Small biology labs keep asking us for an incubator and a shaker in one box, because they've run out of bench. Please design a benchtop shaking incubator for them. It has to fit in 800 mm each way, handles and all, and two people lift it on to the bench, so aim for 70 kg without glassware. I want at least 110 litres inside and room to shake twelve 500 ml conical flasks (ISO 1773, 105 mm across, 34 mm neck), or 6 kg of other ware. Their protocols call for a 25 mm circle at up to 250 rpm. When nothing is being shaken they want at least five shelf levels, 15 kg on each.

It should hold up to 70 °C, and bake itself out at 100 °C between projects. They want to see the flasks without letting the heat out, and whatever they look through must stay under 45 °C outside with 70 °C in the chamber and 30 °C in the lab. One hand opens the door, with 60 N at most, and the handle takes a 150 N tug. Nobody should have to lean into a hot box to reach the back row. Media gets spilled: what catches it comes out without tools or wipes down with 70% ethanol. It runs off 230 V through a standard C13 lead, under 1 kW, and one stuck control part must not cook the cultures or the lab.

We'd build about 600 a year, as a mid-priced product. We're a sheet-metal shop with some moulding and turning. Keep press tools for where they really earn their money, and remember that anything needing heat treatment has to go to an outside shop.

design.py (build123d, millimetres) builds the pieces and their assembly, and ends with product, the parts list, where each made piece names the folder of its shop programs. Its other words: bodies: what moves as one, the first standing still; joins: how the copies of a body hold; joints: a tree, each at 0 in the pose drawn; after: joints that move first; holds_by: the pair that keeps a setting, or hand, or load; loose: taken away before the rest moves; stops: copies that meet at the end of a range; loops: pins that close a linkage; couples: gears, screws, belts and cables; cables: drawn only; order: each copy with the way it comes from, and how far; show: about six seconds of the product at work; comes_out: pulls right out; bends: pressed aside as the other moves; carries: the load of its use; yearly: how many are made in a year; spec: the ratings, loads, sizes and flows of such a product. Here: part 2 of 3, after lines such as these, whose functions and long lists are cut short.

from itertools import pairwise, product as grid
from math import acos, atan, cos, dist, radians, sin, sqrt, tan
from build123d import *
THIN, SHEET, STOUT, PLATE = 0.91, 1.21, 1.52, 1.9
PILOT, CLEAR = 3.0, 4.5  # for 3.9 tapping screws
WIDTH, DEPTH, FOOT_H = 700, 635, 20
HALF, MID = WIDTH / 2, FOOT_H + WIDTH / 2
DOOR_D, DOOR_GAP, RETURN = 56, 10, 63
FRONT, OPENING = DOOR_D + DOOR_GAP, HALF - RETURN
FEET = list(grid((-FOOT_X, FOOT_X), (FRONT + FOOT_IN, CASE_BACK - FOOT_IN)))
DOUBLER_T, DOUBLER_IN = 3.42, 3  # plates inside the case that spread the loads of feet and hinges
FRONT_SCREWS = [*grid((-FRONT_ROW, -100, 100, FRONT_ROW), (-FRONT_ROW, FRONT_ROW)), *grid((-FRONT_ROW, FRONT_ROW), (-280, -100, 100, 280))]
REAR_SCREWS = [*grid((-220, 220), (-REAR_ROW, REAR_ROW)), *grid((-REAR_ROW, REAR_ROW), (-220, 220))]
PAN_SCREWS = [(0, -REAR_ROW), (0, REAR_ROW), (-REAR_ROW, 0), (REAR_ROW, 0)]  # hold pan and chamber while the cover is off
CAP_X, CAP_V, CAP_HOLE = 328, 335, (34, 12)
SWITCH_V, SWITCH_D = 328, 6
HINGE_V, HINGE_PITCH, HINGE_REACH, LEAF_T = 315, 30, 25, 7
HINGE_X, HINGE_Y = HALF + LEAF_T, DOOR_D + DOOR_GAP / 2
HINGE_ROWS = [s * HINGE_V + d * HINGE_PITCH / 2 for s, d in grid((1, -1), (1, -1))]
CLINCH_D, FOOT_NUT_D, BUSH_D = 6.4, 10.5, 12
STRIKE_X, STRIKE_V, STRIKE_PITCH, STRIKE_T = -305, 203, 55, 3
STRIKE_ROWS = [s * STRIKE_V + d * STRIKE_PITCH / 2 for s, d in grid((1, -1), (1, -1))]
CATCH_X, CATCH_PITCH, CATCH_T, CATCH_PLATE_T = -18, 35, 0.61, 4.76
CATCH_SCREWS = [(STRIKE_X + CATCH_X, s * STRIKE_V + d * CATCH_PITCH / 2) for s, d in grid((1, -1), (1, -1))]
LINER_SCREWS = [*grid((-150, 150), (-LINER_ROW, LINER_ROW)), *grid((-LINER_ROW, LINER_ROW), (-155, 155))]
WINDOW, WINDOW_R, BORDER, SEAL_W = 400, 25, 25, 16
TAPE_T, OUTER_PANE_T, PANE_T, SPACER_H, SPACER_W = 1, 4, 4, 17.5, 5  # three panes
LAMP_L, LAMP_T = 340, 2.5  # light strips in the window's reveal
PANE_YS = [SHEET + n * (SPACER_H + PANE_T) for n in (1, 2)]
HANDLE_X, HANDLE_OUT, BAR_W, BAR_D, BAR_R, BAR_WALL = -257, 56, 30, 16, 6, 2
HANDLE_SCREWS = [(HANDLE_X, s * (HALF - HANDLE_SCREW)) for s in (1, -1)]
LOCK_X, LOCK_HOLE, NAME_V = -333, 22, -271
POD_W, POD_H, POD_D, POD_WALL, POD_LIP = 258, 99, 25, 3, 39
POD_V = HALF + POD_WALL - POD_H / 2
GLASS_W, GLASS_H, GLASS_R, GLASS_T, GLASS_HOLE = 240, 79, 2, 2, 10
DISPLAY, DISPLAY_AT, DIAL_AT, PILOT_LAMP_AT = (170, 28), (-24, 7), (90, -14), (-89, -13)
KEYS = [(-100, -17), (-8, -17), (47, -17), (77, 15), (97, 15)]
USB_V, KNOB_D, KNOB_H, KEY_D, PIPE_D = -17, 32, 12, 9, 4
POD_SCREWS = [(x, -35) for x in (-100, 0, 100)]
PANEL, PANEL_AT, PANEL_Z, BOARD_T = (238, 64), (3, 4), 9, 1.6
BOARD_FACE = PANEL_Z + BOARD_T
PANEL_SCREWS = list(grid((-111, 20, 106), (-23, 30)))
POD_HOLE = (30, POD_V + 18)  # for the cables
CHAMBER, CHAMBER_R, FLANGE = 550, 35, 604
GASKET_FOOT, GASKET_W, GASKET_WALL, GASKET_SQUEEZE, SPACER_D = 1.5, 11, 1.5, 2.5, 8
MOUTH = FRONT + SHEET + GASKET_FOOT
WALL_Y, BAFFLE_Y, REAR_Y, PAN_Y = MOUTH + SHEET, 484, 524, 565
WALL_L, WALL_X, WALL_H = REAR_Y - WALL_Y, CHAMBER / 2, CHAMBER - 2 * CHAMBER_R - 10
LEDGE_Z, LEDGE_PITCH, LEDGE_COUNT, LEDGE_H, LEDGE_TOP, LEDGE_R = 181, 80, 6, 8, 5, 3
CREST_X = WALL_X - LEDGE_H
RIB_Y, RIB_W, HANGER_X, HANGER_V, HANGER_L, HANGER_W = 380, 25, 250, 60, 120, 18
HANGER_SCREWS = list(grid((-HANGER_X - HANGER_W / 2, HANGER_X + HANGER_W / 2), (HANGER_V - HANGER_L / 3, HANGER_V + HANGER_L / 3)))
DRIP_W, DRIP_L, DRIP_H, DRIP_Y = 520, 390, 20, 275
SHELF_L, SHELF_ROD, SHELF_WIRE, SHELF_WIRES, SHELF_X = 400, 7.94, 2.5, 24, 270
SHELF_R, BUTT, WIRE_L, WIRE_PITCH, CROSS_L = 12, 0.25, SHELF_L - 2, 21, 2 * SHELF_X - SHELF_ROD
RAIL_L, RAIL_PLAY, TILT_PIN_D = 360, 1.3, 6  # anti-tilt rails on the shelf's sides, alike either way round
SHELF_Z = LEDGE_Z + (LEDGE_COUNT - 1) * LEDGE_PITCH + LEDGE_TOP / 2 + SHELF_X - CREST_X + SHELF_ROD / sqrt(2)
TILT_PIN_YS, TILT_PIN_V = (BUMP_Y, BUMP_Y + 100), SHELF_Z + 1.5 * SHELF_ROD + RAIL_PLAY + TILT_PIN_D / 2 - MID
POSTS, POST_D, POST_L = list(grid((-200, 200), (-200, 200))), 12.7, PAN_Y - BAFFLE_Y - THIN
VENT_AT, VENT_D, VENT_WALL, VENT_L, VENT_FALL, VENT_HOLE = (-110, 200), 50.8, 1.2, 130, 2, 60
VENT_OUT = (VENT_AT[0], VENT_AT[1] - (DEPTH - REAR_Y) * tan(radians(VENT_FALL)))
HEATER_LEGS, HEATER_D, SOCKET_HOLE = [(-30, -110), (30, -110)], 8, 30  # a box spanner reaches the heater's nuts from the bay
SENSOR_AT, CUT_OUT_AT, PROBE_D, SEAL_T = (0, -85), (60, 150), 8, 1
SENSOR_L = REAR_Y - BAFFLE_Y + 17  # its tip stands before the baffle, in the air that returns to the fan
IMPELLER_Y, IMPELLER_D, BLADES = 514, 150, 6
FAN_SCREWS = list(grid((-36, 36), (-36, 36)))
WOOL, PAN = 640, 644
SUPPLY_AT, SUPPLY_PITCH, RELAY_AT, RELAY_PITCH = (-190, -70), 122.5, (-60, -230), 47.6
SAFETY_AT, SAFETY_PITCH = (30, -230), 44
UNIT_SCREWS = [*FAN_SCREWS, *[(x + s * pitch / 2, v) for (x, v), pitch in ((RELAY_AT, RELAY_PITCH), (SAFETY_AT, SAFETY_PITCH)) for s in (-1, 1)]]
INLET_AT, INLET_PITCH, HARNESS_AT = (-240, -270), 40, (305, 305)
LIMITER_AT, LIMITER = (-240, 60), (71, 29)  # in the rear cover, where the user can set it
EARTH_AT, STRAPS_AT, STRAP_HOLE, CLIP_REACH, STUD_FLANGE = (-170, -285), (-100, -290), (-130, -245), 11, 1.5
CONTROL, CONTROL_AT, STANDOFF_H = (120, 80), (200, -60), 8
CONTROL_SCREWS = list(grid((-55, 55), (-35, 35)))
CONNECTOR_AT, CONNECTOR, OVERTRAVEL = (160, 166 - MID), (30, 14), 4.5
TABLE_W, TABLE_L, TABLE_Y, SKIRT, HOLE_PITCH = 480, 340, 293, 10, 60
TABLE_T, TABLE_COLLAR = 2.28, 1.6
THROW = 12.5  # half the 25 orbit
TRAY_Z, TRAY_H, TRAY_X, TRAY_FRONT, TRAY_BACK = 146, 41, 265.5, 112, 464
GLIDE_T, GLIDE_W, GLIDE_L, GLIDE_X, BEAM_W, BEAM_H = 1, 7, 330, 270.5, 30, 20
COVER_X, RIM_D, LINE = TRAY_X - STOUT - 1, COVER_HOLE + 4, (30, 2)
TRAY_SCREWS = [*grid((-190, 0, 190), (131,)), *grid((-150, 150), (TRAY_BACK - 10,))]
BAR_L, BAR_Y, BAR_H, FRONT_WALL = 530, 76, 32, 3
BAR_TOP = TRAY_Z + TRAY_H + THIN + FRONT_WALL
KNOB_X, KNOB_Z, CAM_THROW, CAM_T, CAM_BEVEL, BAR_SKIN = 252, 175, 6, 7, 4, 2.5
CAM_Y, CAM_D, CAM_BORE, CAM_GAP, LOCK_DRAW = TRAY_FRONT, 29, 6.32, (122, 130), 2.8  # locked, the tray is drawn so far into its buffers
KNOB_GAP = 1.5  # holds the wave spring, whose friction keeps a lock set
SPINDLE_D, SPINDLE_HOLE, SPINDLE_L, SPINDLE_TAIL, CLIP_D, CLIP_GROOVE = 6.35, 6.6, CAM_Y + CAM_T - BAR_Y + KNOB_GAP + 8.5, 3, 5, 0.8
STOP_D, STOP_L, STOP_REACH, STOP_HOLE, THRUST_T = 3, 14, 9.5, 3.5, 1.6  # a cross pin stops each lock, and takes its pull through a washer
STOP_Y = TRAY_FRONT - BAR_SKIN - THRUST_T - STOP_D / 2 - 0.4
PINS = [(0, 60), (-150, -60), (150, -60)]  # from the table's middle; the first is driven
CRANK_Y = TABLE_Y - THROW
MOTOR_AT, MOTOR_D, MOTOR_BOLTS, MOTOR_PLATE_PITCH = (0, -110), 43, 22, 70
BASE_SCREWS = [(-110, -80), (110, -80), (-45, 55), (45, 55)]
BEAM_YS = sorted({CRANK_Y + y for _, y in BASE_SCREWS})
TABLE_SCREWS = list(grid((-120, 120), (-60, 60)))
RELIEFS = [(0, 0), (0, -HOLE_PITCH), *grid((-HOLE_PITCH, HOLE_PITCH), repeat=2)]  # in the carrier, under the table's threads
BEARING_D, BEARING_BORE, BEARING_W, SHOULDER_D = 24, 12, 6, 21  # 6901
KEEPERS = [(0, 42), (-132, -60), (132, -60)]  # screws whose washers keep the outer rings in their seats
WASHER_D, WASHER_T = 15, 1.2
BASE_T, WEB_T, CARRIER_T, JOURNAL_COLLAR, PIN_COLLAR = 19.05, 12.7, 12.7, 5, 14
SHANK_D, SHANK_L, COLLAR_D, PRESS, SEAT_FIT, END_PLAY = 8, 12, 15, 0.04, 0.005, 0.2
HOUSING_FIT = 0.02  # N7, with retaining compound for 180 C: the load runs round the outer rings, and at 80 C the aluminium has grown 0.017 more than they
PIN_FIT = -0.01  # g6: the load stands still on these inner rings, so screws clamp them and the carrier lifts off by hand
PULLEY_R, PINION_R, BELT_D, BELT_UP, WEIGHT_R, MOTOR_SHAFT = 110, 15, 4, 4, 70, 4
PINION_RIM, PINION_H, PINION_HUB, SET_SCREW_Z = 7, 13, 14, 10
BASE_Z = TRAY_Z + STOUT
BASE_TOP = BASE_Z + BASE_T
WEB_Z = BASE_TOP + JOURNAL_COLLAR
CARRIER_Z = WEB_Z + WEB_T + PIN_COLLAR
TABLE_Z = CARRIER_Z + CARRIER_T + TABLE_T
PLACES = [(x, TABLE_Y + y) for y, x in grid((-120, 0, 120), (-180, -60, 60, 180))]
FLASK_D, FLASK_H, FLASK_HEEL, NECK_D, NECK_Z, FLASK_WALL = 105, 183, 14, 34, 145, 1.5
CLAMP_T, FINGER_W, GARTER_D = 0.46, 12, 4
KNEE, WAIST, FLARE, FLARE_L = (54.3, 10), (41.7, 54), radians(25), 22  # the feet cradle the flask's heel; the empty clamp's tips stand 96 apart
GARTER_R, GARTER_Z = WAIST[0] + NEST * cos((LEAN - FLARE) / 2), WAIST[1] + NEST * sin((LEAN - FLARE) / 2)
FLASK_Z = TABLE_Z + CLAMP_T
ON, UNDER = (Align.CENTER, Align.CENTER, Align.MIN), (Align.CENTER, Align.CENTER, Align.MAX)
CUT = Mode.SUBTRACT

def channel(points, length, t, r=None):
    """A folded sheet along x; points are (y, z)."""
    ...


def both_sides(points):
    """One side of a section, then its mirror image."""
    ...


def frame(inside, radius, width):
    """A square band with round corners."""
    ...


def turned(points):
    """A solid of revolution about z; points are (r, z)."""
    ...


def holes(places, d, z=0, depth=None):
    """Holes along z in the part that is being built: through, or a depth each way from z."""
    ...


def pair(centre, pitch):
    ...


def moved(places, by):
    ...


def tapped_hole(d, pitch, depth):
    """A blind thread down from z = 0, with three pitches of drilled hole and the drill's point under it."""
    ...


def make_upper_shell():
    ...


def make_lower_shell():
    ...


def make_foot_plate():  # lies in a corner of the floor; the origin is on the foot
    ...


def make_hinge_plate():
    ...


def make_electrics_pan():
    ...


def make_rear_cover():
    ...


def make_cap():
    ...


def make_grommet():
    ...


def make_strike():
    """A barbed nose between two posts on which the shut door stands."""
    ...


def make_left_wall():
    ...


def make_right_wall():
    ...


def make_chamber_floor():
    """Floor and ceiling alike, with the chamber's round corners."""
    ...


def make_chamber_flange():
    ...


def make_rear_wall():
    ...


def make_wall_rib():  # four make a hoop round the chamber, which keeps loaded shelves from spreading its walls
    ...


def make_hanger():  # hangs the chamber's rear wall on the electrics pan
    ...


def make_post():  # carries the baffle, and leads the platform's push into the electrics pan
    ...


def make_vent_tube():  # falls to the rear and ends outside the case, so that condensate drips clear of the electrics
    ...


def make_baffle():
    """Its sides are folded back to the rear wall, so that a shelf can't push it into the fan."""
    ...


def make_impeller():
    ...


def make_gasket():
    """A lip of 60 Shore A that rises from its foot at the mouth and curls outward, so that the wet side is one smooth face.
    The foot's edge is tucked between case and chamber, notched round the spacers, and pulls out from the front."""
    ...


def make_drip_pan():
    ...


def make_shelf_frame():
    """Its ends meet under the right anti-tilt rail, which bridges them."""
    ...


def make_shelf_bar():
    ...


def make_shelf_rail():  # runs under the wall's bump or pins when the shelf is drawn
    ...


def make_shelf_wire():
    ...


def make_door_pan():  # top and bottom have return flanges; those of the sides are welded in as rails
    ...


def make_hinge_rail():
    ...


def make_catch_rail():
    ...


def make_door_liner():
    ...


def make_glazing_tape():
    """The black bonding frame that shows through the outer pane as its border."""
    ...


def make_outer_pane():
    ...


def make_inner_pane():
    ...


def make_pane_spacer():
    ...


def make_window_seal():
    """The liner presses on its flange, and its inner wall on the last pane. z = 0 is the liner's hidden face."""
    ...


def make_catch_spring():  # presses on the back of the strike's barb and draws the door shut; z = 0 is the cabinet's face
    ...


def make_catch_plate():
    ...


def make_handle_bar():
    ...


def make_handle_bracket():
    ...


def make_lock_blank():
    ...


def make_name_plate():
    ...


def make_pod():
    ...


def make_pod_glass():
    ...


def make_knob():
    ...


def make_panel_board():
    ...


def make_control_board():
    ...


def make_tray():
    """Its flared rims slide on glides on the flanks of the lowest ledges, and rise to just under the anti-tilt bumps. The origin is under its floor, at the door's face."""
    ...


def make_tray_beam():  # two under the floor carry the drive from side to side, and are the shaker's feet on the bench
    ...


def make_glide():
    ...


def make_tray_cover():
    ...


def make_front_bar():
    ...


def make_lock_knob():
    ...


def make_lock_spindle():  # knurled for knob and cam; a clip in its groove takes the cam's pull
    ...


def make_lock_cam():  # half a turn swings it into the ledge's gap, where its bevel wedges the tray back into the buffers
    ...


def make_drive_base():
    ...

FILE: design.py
def make_carrier():
    with BuildPart() as carrier:
        with BuildSketch() as plan:
            with Locations((0, PINS[1][1])):
                Rectangle(2 * PINS[2][0] + 44, 44)
            with Locations(PINS[0]):
                Rectangle(270, 44)
            Rectangle(44, 120)
            fillet(plan.vertices(), 12)
        extrude(amount=CARRIER_T)
        holes(PINS, SHOULDER_D)
        holes(PINS, BEARING_D - HOUSING_FIT, depth=BEARING_W)
        holes(TABLE_SCREWS + KEEPERS, 5)
        holes(RELIEFS, 8)
    return carrier.part


def stub(collar, seat, fit):
    """A part-knurled shank for the crank web below z = 0, then a collar and a bearing seat."""
    shank, r, top = (SHANK_D + PRESS) / 2, (BEARING_BORE + fit) / 2, collar + seat - END_PLAY
    with BuildPart() as pin:
        add(turned([(0, -SHANK_L), (shank - 0.5, -SHANK_L), (shank, 0.5 - SHANK_L), (shank, 0), (COLLAR_D / 2, 0), (COLLAR_D / 2, collar), (r, collar), (r, top - 0.5), (r - 0.5, top), (0, top)]))
        with Locations((0, 0, top)):
            add(tapped_hole(5, 0.8, 10), mode=CUT)
    return pin.part


def make_journal():
    return stub(JOURNAL_COLLAR, 2 * BEARING_W, SEAT_FIT)


def make_crank_pin():
    return stub(PIN_COLLAR, BEARING_W, PIN_FIT)


def make_pulley():  # the side opposite the pin is left solid, as the counterweight
    with BuildPart() as pulley:
        with BuildSketch():
            Circle(PULLEY_R + 0.5)
            with BuildSketch(mode=CUT) as window:
                Circle(PULLEY_R - 10)
                Circle(24, mode=CUT)
                split(bisect_by=Plane.ZX)
                fillet(window.vertices(), 8)
        extrude(amount=WEB_T)
        with Locations((0, 0, BELT_UP)):
            add(belt_groove(PULLEY_R), mode=CUT)
        holes([(0, 0), (0, THROW)], SHANK_D)
    return pulley.part


def make_idler_web():  # with the pulley, the two balance the table and 4.6 kg on it
    with BuildPart() as web:
        with BuildSketch() as plan:
            Circle(WEIGHT_R)
            split(bisect_by=Plane.XZ)
            SlotCenterToCenter(2 * THROW, 24, rotation=90)
            fillet(plan.vertices().filter_by_position(Axis.Y, -1, 1), 6)
        extrude(amount=WEB_T)
        holes([(0, 0), (0, THROW)], SHANK_D)
    return web.part


def belt_groove(r):
    with BuildPart() as groove:
        with BuildSketch(Plane.XZ):
            with Locations((r + 2, 0)):
                SlotCenterToCenter(4, BELT_D)
        revolve(axis=Axis.Z)
    return groove.part


def make_motor_pulley():
    with BuildPart() as pulley:
        Cylinder(PINION_R + 0.5, PINION_RIM, align=ON)
        Cylinder(PINION_HUB / 2, PINION_H, align=ON)
        with Locations((0, 0, PINION_RIM / 2)):
            add(belt_groove(PINION_R), mode=CUT)
        Hole(MOTOR_SHAFT / 2)
        with Locations(Plane((0, 0, SET_SCREW_Z), z_dir=(1, 0, 0))):
            Cylinder(1.5, PINION_HUB, align=ON, mode=CUT)
    return pulley.part


def make_motor_plate():
    with BuildPart() as plate:
        with BuildSketch():
            RectangleRounded(MOTOR_PLATE_PITCH + 18, 38, 4)
            Circle(5, mode=CUT)
            with PolarLocations(MOTOR_BOLTS / 2, 3):
                Circle(1.7, mode=CUT)
            with GridLocations(MOTOR_PLATE_PITCH, 0, 2, 1):  # slots to tension the belt
                SlotOverall(11, 5.5, rotation=90, mode=CUT)
        extrude(amount=PLATE)
    return plate.part


def table_grid():  # no hole drips on a crank
    return [p for p in grid(range(-180, 181, HOLE_PITCH), range(-120, 121, HOLE_PITCH)) if p not in TABLE_SCREWS and all(dist(p, pin) > RIM_D for pin in PINS)]


def table_sheet():
    with BuildPart() as sheet:
        for span, length, turn in ((TABLE_L, TABLE_W, 0), (TABLE_W, TABLE_L, 90)):
            add(channel(both_sides([(span / 2, -SKIRT), (span / 2, 0)]), length - 4 * TABLE_T, TABLE_T), rotation=(0, 0, turn))
    return sheet.part


def make_table():
    with BuildPart() as table:
        add(table_sheet())
        with Locations(table_grid()):  # drawn collars give the M4 threads their length
            Cylinder((4 + TABLE_T) / 2, TABLE_T + TABLE_COLLAR, align=UNDER)
        holes(table_grid(), 4)
        holes(TABLE_SCREWS, 5.5)
    return table.part


def make_clamp():
    """Four fingers; the garter spring lies in their waists. z = 0 is the face on which the flask stands."""
    finger = [(KNEE[0] - KNEE[1], 0), KNEE, WAIST, (WAIST[0] + FLARE_L * sin(FLARE), WAIST[1] + FLARE_L * cos(FLARE))]
    with BuildPart() as clamp:
        with PolarLocations(0, 2, 0, 180):
            add(channel(both_sides(finger[::-1]), FINGER_W, CLAMP_T, GARTER_D / 2))
        Cylinder(24, CLAMP_T, align=UNDER)
        Hole(CLEAR / 2)
    return clamp.part


# ---------------------------------------------------------------- Bought parts

def screw(d, length, head_d, head_h):
    """A pan or button head screw."""
    return turned([(0, -length), (d / 2, -length), (d / 2, 0), (head_d / 2, 0), (head_d / 2, head_h / 3), (head_d / 4, head_h), (0, head_h)])


def ring(bore, outside, height):
    return turned([(bore / 2, 0), (outside / 2, 0), (outside / 2, height), (bore / 2, height)])


def nut(d, flats, height):
    with BuildPart() as part:
        with BuildSketch():
            RegularPolygon(flats / 2, 6, major_radius=False)
            Circle(d / 2, mode=CUT)
        extrude(amount=height)
    return part.part


def barbed(d, length):
    """The profile of a shank that snaps into a hole in the sheet below z = 0."""
    return [(0, -length), (d / 2 - 0.2, -length), (d / 2 - 0.2, -3.5), (d / 2 + 0.3, -SHEET - 0.1), (d / 2 - 0.05, -SHEET - 0.1), (d / 2 - 0.05, 0)]


def make_bush(bore):
    return turned([(bore / 2, -4), *barbed(BUSH_D, 4)[1:], (8, 0), (8, 1.5), (bore / 2, 1.5)])


def make_seal(hole, bore):
    """A sealing grommet, tight in its hole and on both faces of the thin sheet below z = 0."""
    r, lip = hole / 2 + 0.15, hole / 2 + 0.8
    return turned([(bore / 2, -4), (r - 0.5, -4), (lip, -THIN - 0.5), (lip, 0.2 - THIN), (r, 0.2 - THIN), (r, -0.2), (r + 3, -0.2), (r + 3, 2), (bore / 2, 2)])


def make_clip():
    """A P-clip; the cable runs along x."""
    with BuildPart() as clip:
        with BuildSketch(Plane.YZ):
            with Locations((-5, 0)):
                Rectangle(CLIP_REACH + 5, 1.3, align=Align.MIN)
            with Locations((CLIP_REACH, 5)):
                Circle(4.9)
                Circle(3.5, mode=CUT)
        extrude(amount=5, both=True)
        holes([(0, 0)], 4.3)
    return clip.part


def make_e_clip():
    with BuildPart() as clip:
        add(ring(CLIP_D, 11, 0.7))
        Box(11, 4.1, 2, align=(Align.MIN, Align.CENTER, Align.CENTER), mode=CUT)
    return clip.part


def blocks(*sizes):
    """Boxes on one axis: (x, y, from z, to z)."""
    with BuildPart() as part:
        for x, y, z0, z1 in sizes:
            with Locations((0, 0, z0)):
                Box(x, y, z1 - z0, align=ON)
    return part.part


def make_hinge_leaf(side):
    """The cabinet's leaf (side 1) with the pin, or the door's (side -1); z is the pivot."""
    with BuildPart() as leaf:
        with BuildSketch(Plane.YZ) as plan:
            Polygon((0, -25), (side * 40, -25), (side * 40, 25), (0, 25), align=None)
            fillet(plan.vertices().group_by(Axis.X)[-1 if side > 0 else 0], 8)
        extrude(amount=-LEAF_T)
        Cylinder(6.5, 50)
        for z, height in ((0, 24.2),) if side > 0 else ((-19, 14), (19, 14)):
            with Locations((0, 0, z)):
                Box(16, 14.4, height, mode=CUT)
        Cylinder(3 if side > 0 else 3.03, 50, mode=Mode.ADD if side > 0 else CUT)
        with Locations(Plane.YZ), Locations([(side * HINGE_REACH, d * HINGE_PITCH / 2) for d in (-1, 1)]):
            CounterSinkHole(2.75, 5.6, counter_sink_angle=90)
    return leaf.part


def make_wool_wrap():  # one half
    with BuildPart() as wool:
        with BuildSketch():
            add(frame(CHAMBER + 2 * THIN, CHAMBER_R + THIN, (WOOL - CHAMBER) / 2 - THIN))
            split(bisect_by=Plane.YZ)
        extrude(amount=WALL_L - 10 + THIN)
        with Locations((0, 0, REAR_Y + THIN - RIB_Y)):
            Box(CHAMBER + 2 * RIB_W + 4, CHAMBER + 2 * RIB_W + 4, 2 * RIB_W + 2, mode=CUT)
    return wool.part


def make_rear_wool():
    with BuildPart() as wool:
        with BuildSketch():
            RectangleRounded(WOOL, WOOL, CHAMBER_R + (WOOL - CHAMBER) / 2)
        extrude(amount=-30)
        holes(POSTS, POST_D)
        holes([(0, 0), SENSOR_AT, CUT_OUT_AT, CONNECTOR_AT, STRAP_HOLE], 24)
        holes(HEATER_LEGS, SOCKET_HOLE)
        holes([VENT_OUT], VENT_HOLE)
        with Locations(pair((0, HANGER_V), 2 * HANGER_X)):
            Box(2 * HANGER_W, HANGER_L, 60, mode=CUT)
    return wool.part


def make_door_wool():
    with BuildPart() as wool:
        Box(2 * OPENING - 4, 2 * OPENING - 4, DOOR_D - 2 * SHEET, align=ON)
        Box(WINDOW + 50, WINDOW + 50, DOOR_D, align=ON, mode=CUT)
        holes(moved(POD_SCREWS, (0, POD_V)), 12)
    return wool.part


def make_heater():  # z = 0 is the face of its collars
    (x, v), out, tail = HEATER_LEGS[1], 20, PAN_Y - REAR_Y + 20 + SEAL_T
    half = [(x, v, -tail), (x, v, out), (120, v, out), (120, 120, out)]
    with BuildPart() as heater:
        with BuildLine():
            FilletPolyline(half + [(-a, b, c) for a, b, c in reversed(half)], radius=13)
        with BuildSketch(Plane.XY.offset(-tail)):
            with Locations((x, v)):
                Circle(HEATER_D / 2)
        sweep()
        with Locations(HEATER_LEGS):
            Cylinder(9, 3, align=ON)
            Cylinder(6, 12, align=UNDER)
    return heater.part


def make_probe(tip_d, length):
    """A sensor that goes through the rear wall; z = 0 is the face of its collar."""
    return turned([(0, -length), (tip_d / 2, -length), (tip_d / 2, -9), (PROBE_D / 2, -9), (PROBE_D / 2, 0), (7.5, 0), (7.5, 5), (5, 5), (5, 54), (0, 54)])


def make_cut_out():
    """Its reset button ends flush with the rear cover."""
    with BuildPart() as cut_out:
        add(make_probe(6, 32))
        Cylinder(2, DEPTH - REAR_Y - THIN - SEAL_T, align=ON)
    return cut_out.part


def make_fan_motor():
    with BuildPart() as motor:
        Box(86, 86, 2, align=ON)
        Cylinder(35, 45, align=ON)
        holes(FAN_SCREWS, CLEAR)
        holes([(0, 0)], 8.06, depth=40)
    return motor.part


def make_fan_shaft():
    """z = 0 is its shoulder; the M6 end has two flats."""
    with BuildPart() as shaft:
        Cylinder(3, 9, align=ON)
        Box(8, 5, 9, align=ON, mode=Mode.INTERSECT)
        Cylinder(4, PAN_Y + SHEET + 39.9 - IMPELLER_Y, align=UNDER)
    return shaft.part


def eared(length, width, height, pitch, hole):
    """A unit with a screw hole in an ear at each end."""
    with BuildPart() as unit:
        add(blocks((length, width, 0, 2), (pitch - 12, width, 0, height)))
        holes(pair((0, 0), pitch), hole)
    return unit.part


def make_inlet():
    with BuildPart() as inlet:
        add(blocks((52, 66, 0, 2), (28, 60, -35, 3)))
        with BuildSketch(Plane.XY.offset(3)):  # IEC 60320 C14
            Polygon((-12.2, -27), (12.2, -27), (12.2, -16), (7, -10.8), (-7, -10.8), (-12.2, -16), align=None)
            with Locations((-7, -21), (7, -21), (0, -17)):
                Rectangle(2, 4, mode=CUT)
        extrude(amount=-16, mode=CUT)
        with Locations((0, 0, 3), (0, 19, 3)):  # fuse drawer and rocker
            Box(20, 13, 2, align=ON)
        holes(pair((0, 0), INLET_PITCH), 3.4)
    return inlet.part


def make_limiter():  # snapped into the rear cover
    w, h = LIMITER
    return blocks((w + 5, h + 5, 0, 4), (w, h, -55, 0), (w + 1, 6, -THIN - 2, -THIN))


def connector(wall, length, play):
    """Half of a drawer connector, snapped into a wall below z = 0, in whose opening it floats by play."""
    w, h = CONNECTOR
    return blocks((w + 6, h + 6, 0, length), (w - 2 * play, h - 2 * play, -12, 0), (w + 1 + 2 * play, 6, -wall - 2, -wall))


def make_plug():
    with BuildPart() as plug:
        add(connector(STOUT, 6, 0))
        with Locations((0, 0, 6)):
            Box(CONNECTOR[0] - 5, CONNECTOR[1] - 5, 10.5, align=ON)
        chamfer(plug.edges().group_by(Axis.Z)[-1], 2)
    return plug.part


def make_socket():
    length = BAFFLE_Y - TRAY_BACK - 6 - OVERTRAVEL
    with BuildPart() as socket:
        add(connector(THIN, length, 1.5))
        with Locations((0, 0, length)):
            Box(CONNECTOR[0] - 5, CONNECTOR[1] - 5, 11, align=UNDER, mode=CUT)
    return socket.part


def make_motor_shaft():
    with BuildPart() as shaft:
        Cylinder(MOTOR_SHAFT / 2, 32.5, align=ON)
        with Locations((MOTOR_SHAFT / 2, 0, 24)):  # the flat
            Box(1, MOTOR_SHAFT, 10, align=ON, mode=CUT)
    return shaft.part


def make_encoder():
    with BuildPart() as encoder:
        Box(12, 12, 6.5, align=ON)
        Cylinder(3.5, 13, align=ON)
        holes([(0, 0)], 6.06, 13, 11.1)
    return encoder.part


def make_shaker_motor():
    with BuildPart() as motor:
        Cylinder(MOTOR_D / 2, 16.5, align=UNDER)
        holes([(0, 0)], MOTOR_SHAFT + 0.06, depth=14.1)
        with PolarLocations(MOTOR_BOLTS / 2, 3):
            Hole(1.5, 6)
    return motor.part


def make_belt():
    """It lies round the big pulley, at the origin, and the motor's."""
    span = PINS[0][1] - MOTOR_AT[1]
    a = acos((PULLEY_R - PINION_R) / span)
    big, small = (PULLEY_R * sin(a), -PULLEY_R * cos(a)), (PINION_R * sin(a), -span - PINION_R * cos(a))
    with BuildPart() as belt:
        with BuildLine() as path:
            ThreePointArc((-big[0], big[1]), (0, PULLEY_R), big)
            Line(big, small)
            ThreePointArc(small, (0, -span - PINION_R), (-small[0], small[1]))
            Line((-small[0], small[1]), (-big[0], big[1]))
        with BuildSketch(Plane(path.wire() @ 0, z_dir=path.wire() % 0)):
            Circle(BELT_D / 2)
        sweep()
    return belt.part


def make_garter_spring():
    """A close-wound coil, drawn plain, with the joint where its ends hook together."""
    with BuildPart() as spring:
        with BuildSketch(Plane.XZ.rotated((0, 0, 45))):
            with Locations((GARTER_R, 0)):
                Circle(GARTER_D / 2)
        revolve(axis=Axis.Z, revolution_arc=359)
    return spring.part


def flask_form(inset):
    foot = FLASK_D / 2 + 4.35 - 1.3 * inset
    with BuildPart() as form:
        with BuildSketch(Plane.XZ) as half:
            Polygon((0, 3 + inset), (12, 3 + inset), (30, inset), (foot, inset), (NECK_D / 2 - inset, NECK_Z), (NECK_D / 2 - inset, FLASK_H), (0, FLASK_H), align=None)
            fillet(half.vertices().sort_by(Axis.X)[-1], FLASK_HEEL - inset)
        revolve(axis=Axis.Z)
    return form.part


def make_flask():
    with BuildPart() as flask:
        add(flask_form(0))
        add(flask_form(FLASK_WALL), mode=CUT)
    return flask.part


def make_medium():
    with BuildPart() as medium:
        add(flask_form(FLASK_WALL))
        split(bisect_by=Plane.XY.offset(36), keep=Keep.BOTTOM)
    return medium.part


# ---------------------------------------------------------------- Places

def front(y, x=0, v=0, turn=0):
    """A place on an upright face that looks at the user; v is the height over the cabinet's middle."""
    return Location((x, y, MID + v), (90, 0, turn))


def rear(y, x=0, v=0):
    return Location((x, y, MID + v), (90, 180, 0))


def side(x, y, v, way):
    return Location((x, y, MID + v), (0, 90 * way, 0))


def up(x, y, z):
    return Location((x, y, z))


def down(x, y, z):
    return Location((x, y, z), (180, 0, 0))


def on_pod(z, x=0, v=0):
    return front(-z, x, POD_V + v)


AXLES, CRANK_PINS = moved(PINS, (0, CRANK_Y)), moved(PINS, (0, TABLE_Y))
MOTOR_XY = (MOTOR_AT[0], CRANK_Y + MOTOR_AT[1])
PAN_IN, LOCK_V = PAN_Y + SHEET, KNOB_Z - MID
SHELF_Y, PINION_Z = BAFFLE_Y - SHELF_L / 2, WEB_Z + BELT_UP - PINION_RIM / 2
BEARING_SEATS = [up(*p, BASE_TOP - n * BEARING_W) for n in (2, 1) for p in AXLES] + [up(*p, CARRIER_Z) for p in CRANK_PINS]
WASHER_SEATS = [*[down(*p, BASE_TOP - 2 * BEARING_W) for p in AXLES], *[up(*p, CARRIER_Z + BEARING_W) for p in CRANK_PINS],
                *[up(*p, BASE_TOP) for p in moved(KEEPERS, (0, CRANK_Y))], *[down(*p, CARRIER_Z) for p in moved(KEEPERS, (0, TABLE_Y))]]
VENT = rear(REAR_Y, *VENT_AT) * Rot(X=VENT_FALL) * up(0, 0, -2)
LOCKS = [front(0, s * KNOB_X, LOCK_V, 90 + 90 * s) for s in (-1, 1)]  # x points to the open cam, z to the user
GLIDES = [Location((s * GLIDE_X, TABLE_Y, LEDGE_Z + LEDGE_TOP / 2 + GLIDE_X - CREST_X), (0, -45 * s, 0)) for s in (-1, 1)]
ROOF_Z, FLOOR_Z = MID + HALF - SHEET, FOOT_H + SHEET
FOOT_PLATES = [Location((x, y, FLOOR_Z + DOUBLER_T / 2), (180 * (y > TABLE_Y), 180 * (x > 0), 0)) for x, y in FEET]
HINGE_PLATES = [side(HALF - SHEET, HINGE_Y + s * HINGE_REACH, v, -1) * Rot(Z=90 - 90 * s) for s in (1, -1) for v in (HINGE_V, -HINGE_V)]
RIBS = [up(0, RIB_Y, MID) * Rot(Y=turn) * up(0, 0, WALL_X + THIN) * Rot(Z=flip) for turn, flip in ((-90, 0), (90, 0), (180, 180), (0, 180))]
# Studs for the earths of rear cover, case, chamber and door, and for cable clips in case, door and shaker tray
WELDED = [place * up(0, 0, STUD_FLANGE) for place in (front(DEPTH - THIN, -190, -300), up(-130, 590, FLOOR_Z), rear(REAR_Y + THIN, *STRAP_HOLE), down(230, 36, ROOF_Z),
                                                     down(270, 210, ROOF_Z), down(280, 33, ROOF_Z), up(216, 230, BASE_Z) * Rot(Z=90))]
EARTHS, CLIPS = [rear(PAN_IN, *EARTH_AT), rear(PAN_IN, *STRAPS_AT), *WELDED[:4]], WELDED[4:]

if __name__ == "__main__":
    tapping, small_tapping, m3 = screw(3.9, 9.5, 7.4, 3.2), screw(2.9, 9.5, 5.5, 2.4), screw(3, 6, 5.6, 2.4)
    m4, m5, m5_long, clamp_screw = screw(4, 8, 7.6, 2.2), screw(5, 10, 9.5, 2.75), screw(5, 12, 9.5, 2.75), screw(4, 5, 7.6, 2.2)
    sunk = turned([(0, -16), (2.5, -16), (2.5, -3.1), (5.6, 0), (0, 0)])
    hand_screw = turned([(0, -10), (2.5, -10), (2.5, 0), (5, 0), (5, 7.5), (10, 7.5), (10, 11.5), (0, 11.5)])
    foot = turned([(0, 0), (16, 0), (18, 2), (18, FOOT_H - 4), (4, FOOT_H - 4), (4, FOOT_H + 15), (0, FOOT_H + 15)])
    plug = turned([*barbed(CLINCH_D, 4), (6, 0), (5, 1), (0, 1)])
    buffer = turned([(0, -10), (2.5, -10), (2.5, 0), (7.5, 0), (7.5, BAFFLE_Y - TRAY_BACK), (0, BAFFLE_Y - TRAY_BACK)])
    weld_stud = turned([(0, -STUD_FLANGE), (5, -STUD_FLANGE), (5, 0), (2, 0), (2, 8), (0, 8)])
    v_ring = turned([(3.8, 0), (6.8, 0), (6.8, 2.6), (5, 2.8), (7.5, 4.2), (7, 5), (3.8, 3.4)])
    dial_shaft = turned([(0, 0), (3, 0), (3, 13), (2.98, 13), (2.89, 22.9), (0, 22.9)])  # its knurled end is drawn plain, at half the teeth's bite
    switch = turned([*barbed(SWITCH_D, 22), (4, 0), (4, 1), (2, 1), (2, DOOR_GAP), (0, DOOR_GAP)])  # its plunger is drawn pressed, and springs out 5 as the door opens
    stopper = turned([(0, FLASK_H - 19), (14.5, FLASK_H - 19), (17, FLASK_H + 17), (0, FLASK_H + 17)])
    m8_nut, m12_nut, m5_nut, clinch, foot_nut = nut(8, 13, 4), nut(12, 18, 6), nut(5, 8, 4.7), ring(5, 8.7, 2) + Pos(Z=-0.9) * ring(5, CLINCH_D, 0.9), nut(8, 14, 5.5) + Pos(Z=-0.9) * ring(8, FOOT_NUT_D - 0.1, 0.9)
    m4_nut, tray_nut, bush, clip = nut(4, 7, 3.2), ring(4, 7.9, 2) + Pos(Z=-0.9) * ring(4, 5.4, 0.9), make_bush(9), make_clip()
    inner_ring, outer_ring, washer = ring(BEARING_BORE, 15.8, BEARING_W), ring(16.4, BEARING_D, BEARING_W), ring(5.3, WASHER_D, WASHER_T)
    standoff, touch, lamp = ring(3, 4.2, STANDOFF_H), ring(KEY_D - 1, KEY_D, POD_D - GLASS_T - BOARD_FACE), Box(LAMP_T, LAMP_L, 10)
    tilt_pin, garter = turned([(0, 0), (3.75, 0), (3.75, 0.8), (TILT_PIN_D / 2, 0.8), (TILT_PIN_D / 2, 10), (0, 10)]), make_garter_spring()
    fixed_leaf, door_leaf, cap, grommet, strike = make_hinge_leaf(1), make_hinge_leaf(-1), make_cap(), make_grommet(), make_strike()
    floor, post, wire, catch, catch_plate = make_chamber_floor(), make_post(), make_shelf_wire(), make_catch_spring(), make_catch_plate()
    inner_pane, spacer, bracket = make_inner_pane(), make_pane_spacer(), make_handle_bracket()
    lock_knob, spindle, cam = make_lock_knob(), make_lock_spindle(), make_lock_cam()
    journal, crank_pin, web, clamp, flask, medium = make_journal(), make_crank_pin(), make_idler_web(), make_clamp(), make_flask(), make_medium()
    assembly = Compound(children=[
        front(FRONT) * make_lower_shell(),  # Lower shell
        front(FRONT) * make_upper_shell(),  # Upper shell
        *[place * make_foot_plate() for place in FOOT_PLATES],  # Foot plate
        *[up(*p, FLOOR_Z + DOUBLER_T) * foot_nut for p in FEET],  # Foot nut
        *[up(*p, FOOT_H - 4) * m8_nut for p in FEET],  # Lock nut
        *[up(*p, 0) * foot for p in FEET],  # Foot
        *[place * make_hinge_plate() for place in HINGE_PLATES],  # Hinge plate
        *[side(HALF - SHEET - DOUBLER_T, HINGE_Y + s * HINGE_REACH, v, -1) * clinch for s in (1, -1) for v in HINGE_ROWS],  # Hinge nut
        *[side(-HALF, HINGE_Y + HINGE_REACH, v, -1) * plug for v in HINGE_ROWS],  # Hole plug
        *[place * cap for place in (front(FRONT, -CAP_X, CAP_V), rear(DOOR_D, CAP_X, -CAP_V))],  # Cap
        *[place * grommet for place in (front(FRONT, CAP_X, CAP_V), rear(DOOR_D, CAP_X, CAP_V))],  # Grommet
        front(FRONT, 0, SWITCH_V) * switch,  # Door switch
        *[front(FRONT, STRIKE_X, s * STRIKE_V) * strike for s in (1, -1)],  # Strike
        *[front(FRONT - STRIKE_T, STRIKE_X, v) * tapping for v in STRIKE_ROWS],  # Strike screw
        *[front(FRONT, *p) * tapping for p in FRONT_SCREWS],  # Front screw

        front(MOUTH) * make_gasket(),  # Door gasket
        *[front(MOUTH, *p) * ring(4.3, SPACER_D, GASKET_FOOT) for p in FRONT_SCREWS],  # Flange spacer
        front(MOUTH) * make_chamber_flange(),  # Chamber flange
        Location(Plane((-WALL_X, WALL_Y, MID), (0, 1, 0), (1, 0, 0))) * make_left_wall(),  # Left wall
        Location(Plane((WALL_X, WALL_Y, MID), (0, -1, 0), (-1, 0, 0))) * make_right_wall(),  # Right wall
        *[Location((0, WALL_Y + WALL_L / 2, MID + s * WALL_X), (0, 90 + 90 * s, 0)) * floor for s in (-1, 1)],  # Chamber floor
        front(REAR_Y) * make_rear_wall(),  # Rear wall
        *[place * make_wall_rib() for place in RIBS],  # Wall rib
        *[rear(REAR_Y + THIN, s * HANGER_X, HANGER_V) * Rot(Z=90 * s) * make_hanger() for s in (-1, 1)],  # Hanger
        *[rear(BAFFLE_Y + THIN, *p) * post for p in POSTS],  # Post
        *[side(s * WALL_X, y, TILT_PIN_V, -s) * tilt_pin for s, y in grid((-1, 1), TILT_PIN_YS)],  # Tilt pin
        VENT * make_vent_tube(),  # Vent tube
        *[front(REAR_Y + THIN, turn=turn) * make_wool_wrap() for turn in (180, 0)],  # Wool wrap
        front(REAR_Y + THIN) * make_rear_wool(),  # Rear wool
        front(REAR_Y - SEAL_T) * make_heater(),  # Heater
        *[front(REAR_Y, *p) * ring(12.2, 18, SEAL_T) for p in HEATER_LEGS],  # Heater seal
        *[rear(REAR_Y + THIN, *p) * m12_nut for p in HEATER_LEGS],  # Heater nut
        rear(REAR_Y + THIN + SEAL_T, *SENSOR_AT) * make_probe(4, SENSOR_L),  # Temperature sensor
        rear(REAR_Y + THIN + SEAL_T, *CUT_OUT_AT) * make_cut_out(),  # Thermal cutout
        *[rear(REAR_Y + THIN, *p) * ring(8.2, 14, SEAL_T) for p in (SENSOR_AT, CUT_OUT_AT)],  # Probe seal
        rear(REAR_Y + THIN, *CONNECTOR_AT) * make_seal(BUSH_D, 6),  # Cable seal
        rear(REAR_Y - 4.5) * v_ring,  # Shaft seal
        *[front(REAR_Y, *p) * m8_nut for p in (SENSOR_AT, CUT_OUT_AT)],  # Probe nut
        front(IMPELLER_Y) * make_impeller(),  # Impeller
        front(IMPELLER_Y - THIN) * nut(6, 10, 6),  # Impeller nut
        front(BAFFLE_Y) * make_baffle(),  # Baffle
        front(BAFFLE_Y, *CONNECTOR_AT) * make_socket(),  # Shaker socket
        *[front(BAFFLE_Y, *p) * buffer for p in POSTS[::2]],  # Buffer
        *[place * m5 for place in [front(BAFFLE_Y, *p) for p in POSTS[1::2]] + [rear(PAN_IN, *p) for p in POSTS]],  # Post screw

        front(PAN_Y) * make_electrics_pan(),  # Electrics pan
        rear(PAN_IN) * make_fan_motor(),  # Fan motor
        front(IMPELLER_Y) * make_fan_shaft(),  # Fan motor shaft
        rear(PAN_IN, *SUPPLY_AT) * eared(129, 97, 30, SUPPLY_PITCH, 3.5),  # Power supply
        rear(PAN_IN, *RELAY_AT) * eared(58, 45, 23, RELAY_PITCH, CLEAR),  # Heater relay
        rear(PAN_IN, *SAFETY_AT) * eared(52, 28, 28, SAFETY_PITCH, CLEAR),  # Safety relay
        *[rear(PAN_IN + 2, *p) * tapping for p in UNIT_SCREWS],  # Unit screw
        *[rear(PAN_IN + 2, *p) * small_tapping for p in pair(SUPPLY_AT, SUPPLY_PITCH)],  # Supply screw
        *[rear(PAN_IN, *p) * tapping for p in HANGER_SCREWS],  # Hanger screw

        *[rear(PAN_Y, *p) * standoff for p in moved(CONTROL_SCREWS, CONTROL_AT)],  # Standoff
        rear(PAN_Y + STANDOFF_H, *CONTROL_AT) * make_control_board(),  # Control board
        *[rear(PAN_Y + STANDOFF_H + BOARD_T, *p) * m3 for p in moved(CONTROL_SCREWS, CONTROL_AT)],  # Board screw
        *[rear(PAN_Y, *p) * Cylinder(2, 12, align=ON) for p in (EARTH_AT, STRAPS_AT)],  # Earth stud
        *[place * weld_stud for place in WELDED],  # Weld stud
        *[place * ring(4.3, 9, 0.8) for place in EARTHS],  # Earth tag
        *[place * up(0, 0, 0.8) * ring(4.3, 8, 0.5) for place in EARTHS],  # Lock washer
        *[place * up(0, 0, 1.3) * m4_nut for place in EARTHS],  # Earth nut
        *[place * clip for place in CLIPS],  # Cable clip
        *[place * up(0, 0, 1.3) * nut(4, 7, 5) for place in CLIPS],  # Clip nut
        *[place * bush for place in [rear(PAN_IN, *p) for p in (HARNESS_AT, CONNECTOR_AT, STRAP_HOLE)] + [rear(SHEET, *POD_HOLE)]],  # Cable bush
        *[rear(DEPTH - THIN, *p) * tapping for p in PAN_SCREWS],  # Pan screw
        front(DEPTH - THIN) * make_rear_cover(),  # Rear cover
        rear(DEPTH, *VENT_OUT) * make_seal(VENT_HOLE, VENT_D - 0.8),  # Vent seal
        rear(DEPTH, *INLET_AT) * make_inlet(),  # Mains inlet
        rear(DEPTH, *LIMITER_AT) * make_limiter(),  # Limiter
        *[rear(DEPTH + 2, *p) * screw(3, 8, 5.6, 2.4) for p in pair(INLET_AT, INLET_PITCH)],  # Inlet screw
        *[front(DEPTH - THIN, *p) * nut(3, 5.5, 4) for p in pair(INLET_AT, INLET_PITCH)],  # Inlet nut
        *[rear(DEPTH, *p) * tapping for p in REAR_SCREWS],  # Rear screw

        up(0, DRIP_Y, MID - WALL_X) * make_drip_pan(),  # Drip pan
        up(0, SHELF_Y, SHELF_Z) * make_shelf_frame(),  # Shelf frame
        *[up(0, SHELF_Y + s * SHELF_L / 8, SHELF_Z) * make_shelf_bar() for s in (-1, 1)],  # Shelf bar
        *[up(s * SHELF_X, SHELF_Y, SHELF_Z + SHELF_ROD) * make_shelf_rail() for s in (-1, 1)],  # Shelf rail
        *[up(0, SHELF_Y, SHELF_Z + (SHELF_ROD + SHELF_WIRE) / 2) * place * wire for place in GridLocations(WIRE_PITCH, 0, SHELF_WIRES, 1)],  # Shelf wire

        front(0) * make_door_pan(),  # Door pan
        front(0) * make_hinge_rail(),  # Hinge rail
        front(0) * make_catch_rail(),  # Catch rail
        *[up(HINGE_X, HINGE_Y, MID + s * HINGE_V) * fixed_leaf for s in (1, -1)],  # Hinge
        *[up(HINGE_X, HINGE_Y, MID + s * HINGE_V) * door_leaf for s in (1, -1)],  # Hinge leaf
        *[side(HINGE_X, HINGE_Y + s * HINGE_REACH, v, 1) * sunk for s in (1, -1) for v in HINGE_ROWS],  # Hinge screw
        *[front(FRONT, STRIKE_X, s * STRIKE_V) * catch for s in (1, -1)],  # Catch spring
        *[front(DOOR_D - SHEET - CATCH_T, STRIKE_X + CATCH_X, s * STRIKE_V) * catch_plate for s in (1, -1)],  # Catch plate
        *[rear(DOOR_D, *p) * m4 for p in CATCH_SCREWS],  # Catch screw
        front(0) * make_glazing_tape(),  # Glazing tape
        front(-TAPE_T) * make_outer_pane(),  # Outer pane
        *[front(y - PANE_T) * spacer for y in PANE_YS],  # Pane spacer
        *[front(y) * inner_pane for y in PANE_YS],  # Inner pane
        *[front(SHEET + SPACER_H / 2, s * (WINDOW - LAMP_T) / 2) * lamp for s in (-1, 1)],  # LED strip
        front(DOOR_D) * make_window_seal(),  # Window seal
        front(DOOR_D - SHEET) * make_door_wool(),  # Door wool
        front(DOOR_D) * make_door_liner(),  # Door liner
        *[rear(DOOR_D + THIN, *p) * tapping for p in LINER_SCREWS],  # Liner screw
        up(HANDLE_X, -HANDLE_OUT, MID) * make_handle_bar(),  # Handle bar
        *[Location((HANDLE_X, 0, MID + s * HALF), (0, 90 - 90 * s, 0)) * bracket for s in (1, -1)],  # Handle bracket
        *[front(-4.09, *p, 30) * m5_nut for p in HANDLE_SCREWS],  # Handle nut
        *[rear(SHEET, *p) * washer for p in HANDLE_SCREWS],  # Handle washer
        *[rear(SHEET + WASHER_T, *p) * m5_long for p in HANDLE_SCREWS],  # Handle screw
        front(0, LOCK_X) * make_lock_blank(),  # Lock blank
        front(0, 0, NAME_V) * make_name_plate(),  # Name plate
        on_pod(0) * make_pod(),  # Pod
        on_pod(POD_D - GLASS_T) * make_pod_glass(),  # Pod glass
        rear(-BOARD_FACE, PANEL_AT[0], POD_V + PANEL_AT[1]) * make_panel_board(),  # Panel board
        on_pod(BOARD_FACE, *DISPLAY_AT) * blocks((*DISPLAY, 2, 12), (130, 20, 0, 2)),  # Display
        *[on_pod(BOARD_FACE, *p) * touch for p in KEYS],  # Touch key
        on_pod(POD_D - GLASS_T, *PILOT_LAMP_AT) * Cylinder(PIPE_D / 2, 10, align=UNDER),  # Light pipe
        on_pod(BOARD_FACE, *DIAL_AT) * make_encoder(),  # Encoder
        on_pod(BOARD_FACE + 2, *DIAL_AT) * dial_shaft,  # Encoder shaft
        on_pod(POD_D + 1, *DIAL_AT) * make_knob(),  # Knob
        *[rear(-PANEL_Z, *p) * small_tapping for p in moved(PANEL_SCREWS, (0, POD_V))],  # Panel screw
        *[rear(SHEET, *p) * tapping for p in moved(POD_SCREWS, (0, POD_V))],  # Pod screw

        up(0, 0, TRAY_Z) * make_tray(),  # Tray
        *[down(0, y, TRAY_Z) * make_tray_beam() for y in BEAM_YS],  # Tray beam
        *[place * make_glide() for place in GLIDES],  # Glide
        up(0, 0, TRAY_Z + TRAY_H) * make_tray_cover(),  # Tray cover
        up(0, 0, BAR_TOP - FRONT_WALL) * make_front_bar(),  # Front bar
        *[up(x, y, BAR_TOP - FRONT_WALL * (y > TABLE_Y)) * m4 for x, y in TRAY_SCREWS],  # Tray screw
        *[down(*p, TRAY_Z + TRAY_H - STOUT) * tray_nut for p in TRAY_SCREWS],  # Tray nut
        rear(TRAY_BACK, *CONNECTOR_AT) * make_plug(),  # Shaker plug
        *[place * up(0, 0, KNOB_GAP - BAR_Y) * lock_knob for place in LOCKS],  # Lock knob
        *[place * up(0, 0, -BAR_Y) * ring(6.6, 9.5, KNOB_GAP) for place in LOCKS],  # Wave spring
        *[place * up(0, 0, -CAM_Y - CAM_T) * spindle for place in LOCKS],  # Lock spindle
        *[place * up(CAM_THROW, 0, -CAM_Y - CAM_T) * cam for place in LOCKS],  # Lock cam
        *[place * up(0, 0, -STOP_Y - STOP_D / 2 - THRUST_T) * ring(6.7, 12, THRUST_T) for place in LOCKS],  # Thrust washer
        *[place * up(0, 0, -CAM_Y - CAM_T - CLIP_GROOVE) * make_e_clip() for place in LOCKS],  # Cam clip
        *[place * up(-STOP_REACH, 0, -STOP_Y) * Rot(Y=90) * Cylinder(STOP_D / 2, STOP_L, align=ON) for place in LOCKS],  # Stop pin
        up(0, CRANK_Y, BASE_TOP) * make_drive_base(),  # Drive base
        *[down(*p, TRAY_Z - STOUT) * m5_long for p in moved(BASE_SCREWS, (0, CRANK_Y))],  # Base screw
        *[place * outer_ring for place in BEARING_SEATS],  # Bearing outer
        *[place * inner_ring for place in BEARING_SEATS],  # Bearing inner
        *[place * washer for place in WASHER_SEATS],  # Bearing washer
        *[place * up(0, 0, WASHER_T) * m5 for place in WASHER_SEATS],  # Bearing screw
        *[down(*p, WEB_Z) * journal for p in AXLES],  # Journal
        up(*AXLES[0], WEB_Z) * make_pulley(),  # Pulley
        *[up(*p, WEB_Z) * web for p in AXLES[1:]],  # Idler web
        *[up(*p, WEB_Z + WEB_T) * crank_pin for p in CRANK_PINS],  # Crank pin
        up(*MOTOR_XY, BASE_TOP) * make_motor_plate(),  # Motor plate
        *[up(*p, BASE_TOP + PLATE) * m5 for p in pair(MOTOR_XY, MOTOR_PLATE_PITCH)],  # Plate screw
        up(*MOTOR_XY, BASE_TOP) * make_shaker_motor(),  # Shaker motor
        up(*MOTOR_XY, BASE_TOP - 14) * make_motor_shaft(),  # Shaker motor shaft
        *[up(*MOTOR_XY, BASE_TOP + PLATE) * place * m3 for place in PolarLocations(MOTOR_BOLTS / 2, 3)],  # Motor screw
        up(*MOTOR_XY, PINION_Z) * make_motor_pulley(),  # Motor pulley
        side(6.5, MOTOR_XY[1], PINION_Z + SET_SCREW_Z - MID, 1) * Cylinder(1.5, 5, align=UNDER),  # Set screw
        up(*AXLES[0], WEB_Z + BELT_UP) * make_belt(),  # Belt
        up(0, TABLE_Y, CARRIER_Z) * make_carrier(),  # Carrier
        up(0, TABLE_Y, TABLE_Z) * make_table(),  # Table
        *[up(*p, TABLE_Z) * hand_screw for p in moved(TABLE_SCREWS, (0, TABLE_Y))],  # Table screw
        *[up(*p, FLASK_Z) * clamp for p in PLACES],  # Flask clamp
        *[up(*p, FLASK_Z) * clamp_screw for p in PLACES],  # Clamp screw
        *[up(*p, FLASK_Z + GARTER_Z) * garter for p in PLACES],  # Garter spring
        *[up(*p, FLASK_Z) * flask for p in PLACES],  # Flask
        *[up(*p, FLASK_Z) * medium for p in PLACES],  # Medium
        *[up(*p, FLASK_Z) * stopper for p in PLACES],  # Stopper
    ])


# ---------------------------------------------------------------- Product

def copies(name, first, last=None):
    """copies("Foot", 4) is Foot-1 to Foot-4, and copies("Foot", 3, 4) the last two."""
    return [f"{name}-{n}" for n in (range(first, last + 1) if last else range(1, first + 1))]


def ones(names):
    return [f"{name}-1" for name in names.split(", ")]


def made(material, finish, names, **more):
    return {name: {"folder": name.lower().replace(" ", "_"), "material": material, "finish": finish, **more} for name in names.split(", ")}


def bought(what, names, **more):
    return {name: {"bought": what, **more} for name in names.split(", ")}


def joined(how, these, those):
    """Each of these to its own of those, or all to the one."""
    return [[a, b, how] for a, b in zip(these, those * len(these))]


def put(what, way=None, travel=30, **more):
    return {"put": [what] if isinstance(what, str) else what, **({"from": way, "travel": travel} if way else {}), **more}


def earthed(n):
    return [f"{name}-{n}" for name in ("Earth tag", "Lock washer", "Earth nut")]


def stacked(these, way, travel=30):
    return [put(this, way, travel) for this in these]


def group(name, *steps):
    return {"group": name, "steps": list(steps)}


def cable(d, colour, **stretches):
    """A lead that runs smoothly through points (x, y, height over the cabinet's middle) of one body after the other."""
    bodies, points = zip(*[(body, Vector(x, y, MID + v)) for body, stretch in stretches.items() for x, y, v in stretch])
    ways = [(after - before).normalized() for before, after in zip(points[:1] + points[:-1], points[1:] + points[-1:])]
    return {"d": d, "finish": f"{colour} rubber", "through": [[body, list(point), list(way)] for body, point, way in zip(bodies, points, ways)]}


def act(name, joint, grip, at, by, curve):
    return {"act": name, "joint": joint, "from": curve[0][0], "to": curve[-1][0], "grip": grip, "at": at, "hold": "Lower shell-1", "by": by, "curve": curve, "source": "worked"}


X, Y, Z, LEFT, FORE, BELOW = [1, 0, 0], [0, 1, 0], [0, 0, 1], [-1, 0, 0], [0, -1, 0], [0, 0, -1]
WHITE, DARK, STEEL = "#eceef4 paint", "#3a3c42 plastic", "stainless steel"
A2 = {"material": "stainless steel 304", "finish": STEEL}
CRANKS, WEBS, FLASKS = ("crank", "left idler", "right idler"), ["Pulley-1", *copies("Idler web", 2)], len(PLACES)
OPEN, SIDES = {"door": 120}, (("left lock", -1, 1), ("right lock", 1, 2))
GRIP, CATCHES = [HANDLE_X, -HANDLE_OUT, MID], [["Catch spring-1", "Strike-1"], ["Catch spring-2", "Strike-2"], ["Door gasket-1", "Door liner-1"]]
NECK, CLAMPED = [*PLACES[0], FLASK_Z + NECK_Z + 15], [["Flask clamp-1", "Flask-1"], "Garter spring-1"]

# Wiring. The leads in the electrics bay run at LOOM, behind the units; those to the rear cover are drawn without their service loop
LOOM, RELAY_TOP, SAFETY_TOP, TERMINAL_Y, HEATER_END = DEPTH - 35, PAN_IN + 23, PAN_IN + 28, REAR_Y + THIN + SEAL_T + 54, PAN_Y + 20


def by(place, y, dx=0, dv=0):
    return place[0] + dx, y, place[1] + dv


def terminal(place, y, dx=0, dv=0):
    """A lead's end on a terminal that faces the rear, and its rise to the loom."""
    return [by(place, y, dx, dv), by(place, LOOM, dx, dv)]


def inlet(dx, dv):
    return [by(INLET_AT, LOOM, dx, dv), by(INLET_AT, TERMINAL_Y, dx + 2, dv + 8)]


def supply(dx):
    return [by(SUPPLY_AT, TERMINAL_Y, dx, -48.5), by(SUPPLY_AT, TERMINAL_Y, dx, -70)]


def header(dx, dv):
    return terminal(CONTROL_AT, TERMINAL_Y + 2, dx, dv)


def limiter(dv):
    return [by(LIMITER_AT, LOOM, LIMITER[0] / 2 + out, dv) for out in (0, 20)]


def bushed(place, dx=0, dv=0):
    return [by(place, y, dx, dv) for y in (LOOM - 10, PAN_Y, REAR_Y)]


def bay(d, colour, start, end, *via):
    return cable(d, colour, cabinet=[*start, *[(x, LOOM + 4, v) for x, v in via], *end[::-1]])


def local(place, *points):
    return [tuple((place * Pos(p)).position - (0, 0, MID)) for p in points]


def tag(n):
    return local(EARTHS[n], (4.5, 0, 0.4), (11, 0, 4))


def clipped(n, dy=0):
    return local(CLIPS[n], (8, CLIP_REACH + dy, 5), (-8, CLIP_REACH + dy, 5))


def harness(d, colour, start, end, dx):
    """From the bay to the door. The loop beyond the case's clip pays out through the grommet as the door opens."""
    return cable(d, colour, cabinet=[*start, *bushed(HARNESS_AT, dx + 1), (312 + dx, 260, 325), *clipped(0, -dx), (225 + dx, 160, 338), (260, 120 + dx, 338), *[(CAP_X + dx, FRONT + y, CAP_V) for y in (24, 0)]],
                 door=[(CAP_X + dx, DOOR_D, CAP_V), (CAP_X + dx - 4, 36, CAP_V), *clipped(1, dx), *end])


PE = "#9acd32"
WIRING = [
    bay(2.4, "brown", inlet(8, 20), terminal(RELAY_AT, RELAY_TOP, -10, 16)),  # live, from fuse and switch to the relay
    bay(2.4, "brown", terminal(RELAY_AT, RELAY_TOP, 10, 16), terminal(SAFETY_AT, SAFETY_TOP, -10, 8)),  # on through the safety relay and the cut-out
    bay(2.4, "brown", terminal(SAFETY_AT, SAFETY_TOP, 10, 8), terminal(CUT_OUT_AT, TERMINAL_Y, 3.6), (85, -130), (85, 100)),
    bay(2.4, "brown", terminal(CUT_OUT_AT, TERMINAL_Y, -3.6), terminal(HEATER_LEGS[1], HEATER_END), (62, 0)),
    bay(2.4, "blue", inlet(-8, 20), terminal(HEATER_LEGS[0], HEATER_END), (-120, -180)),  # neutral
    bay(2, "brown", inlet(8, 26), supply(-38)), bay(2, "blue", inlet(-8, 26), supply(-48)),  # mains to the supply
    bay(2.4, PE, inlet(0, -20), tag(0)),  # the inlet's earth has a stud to itself
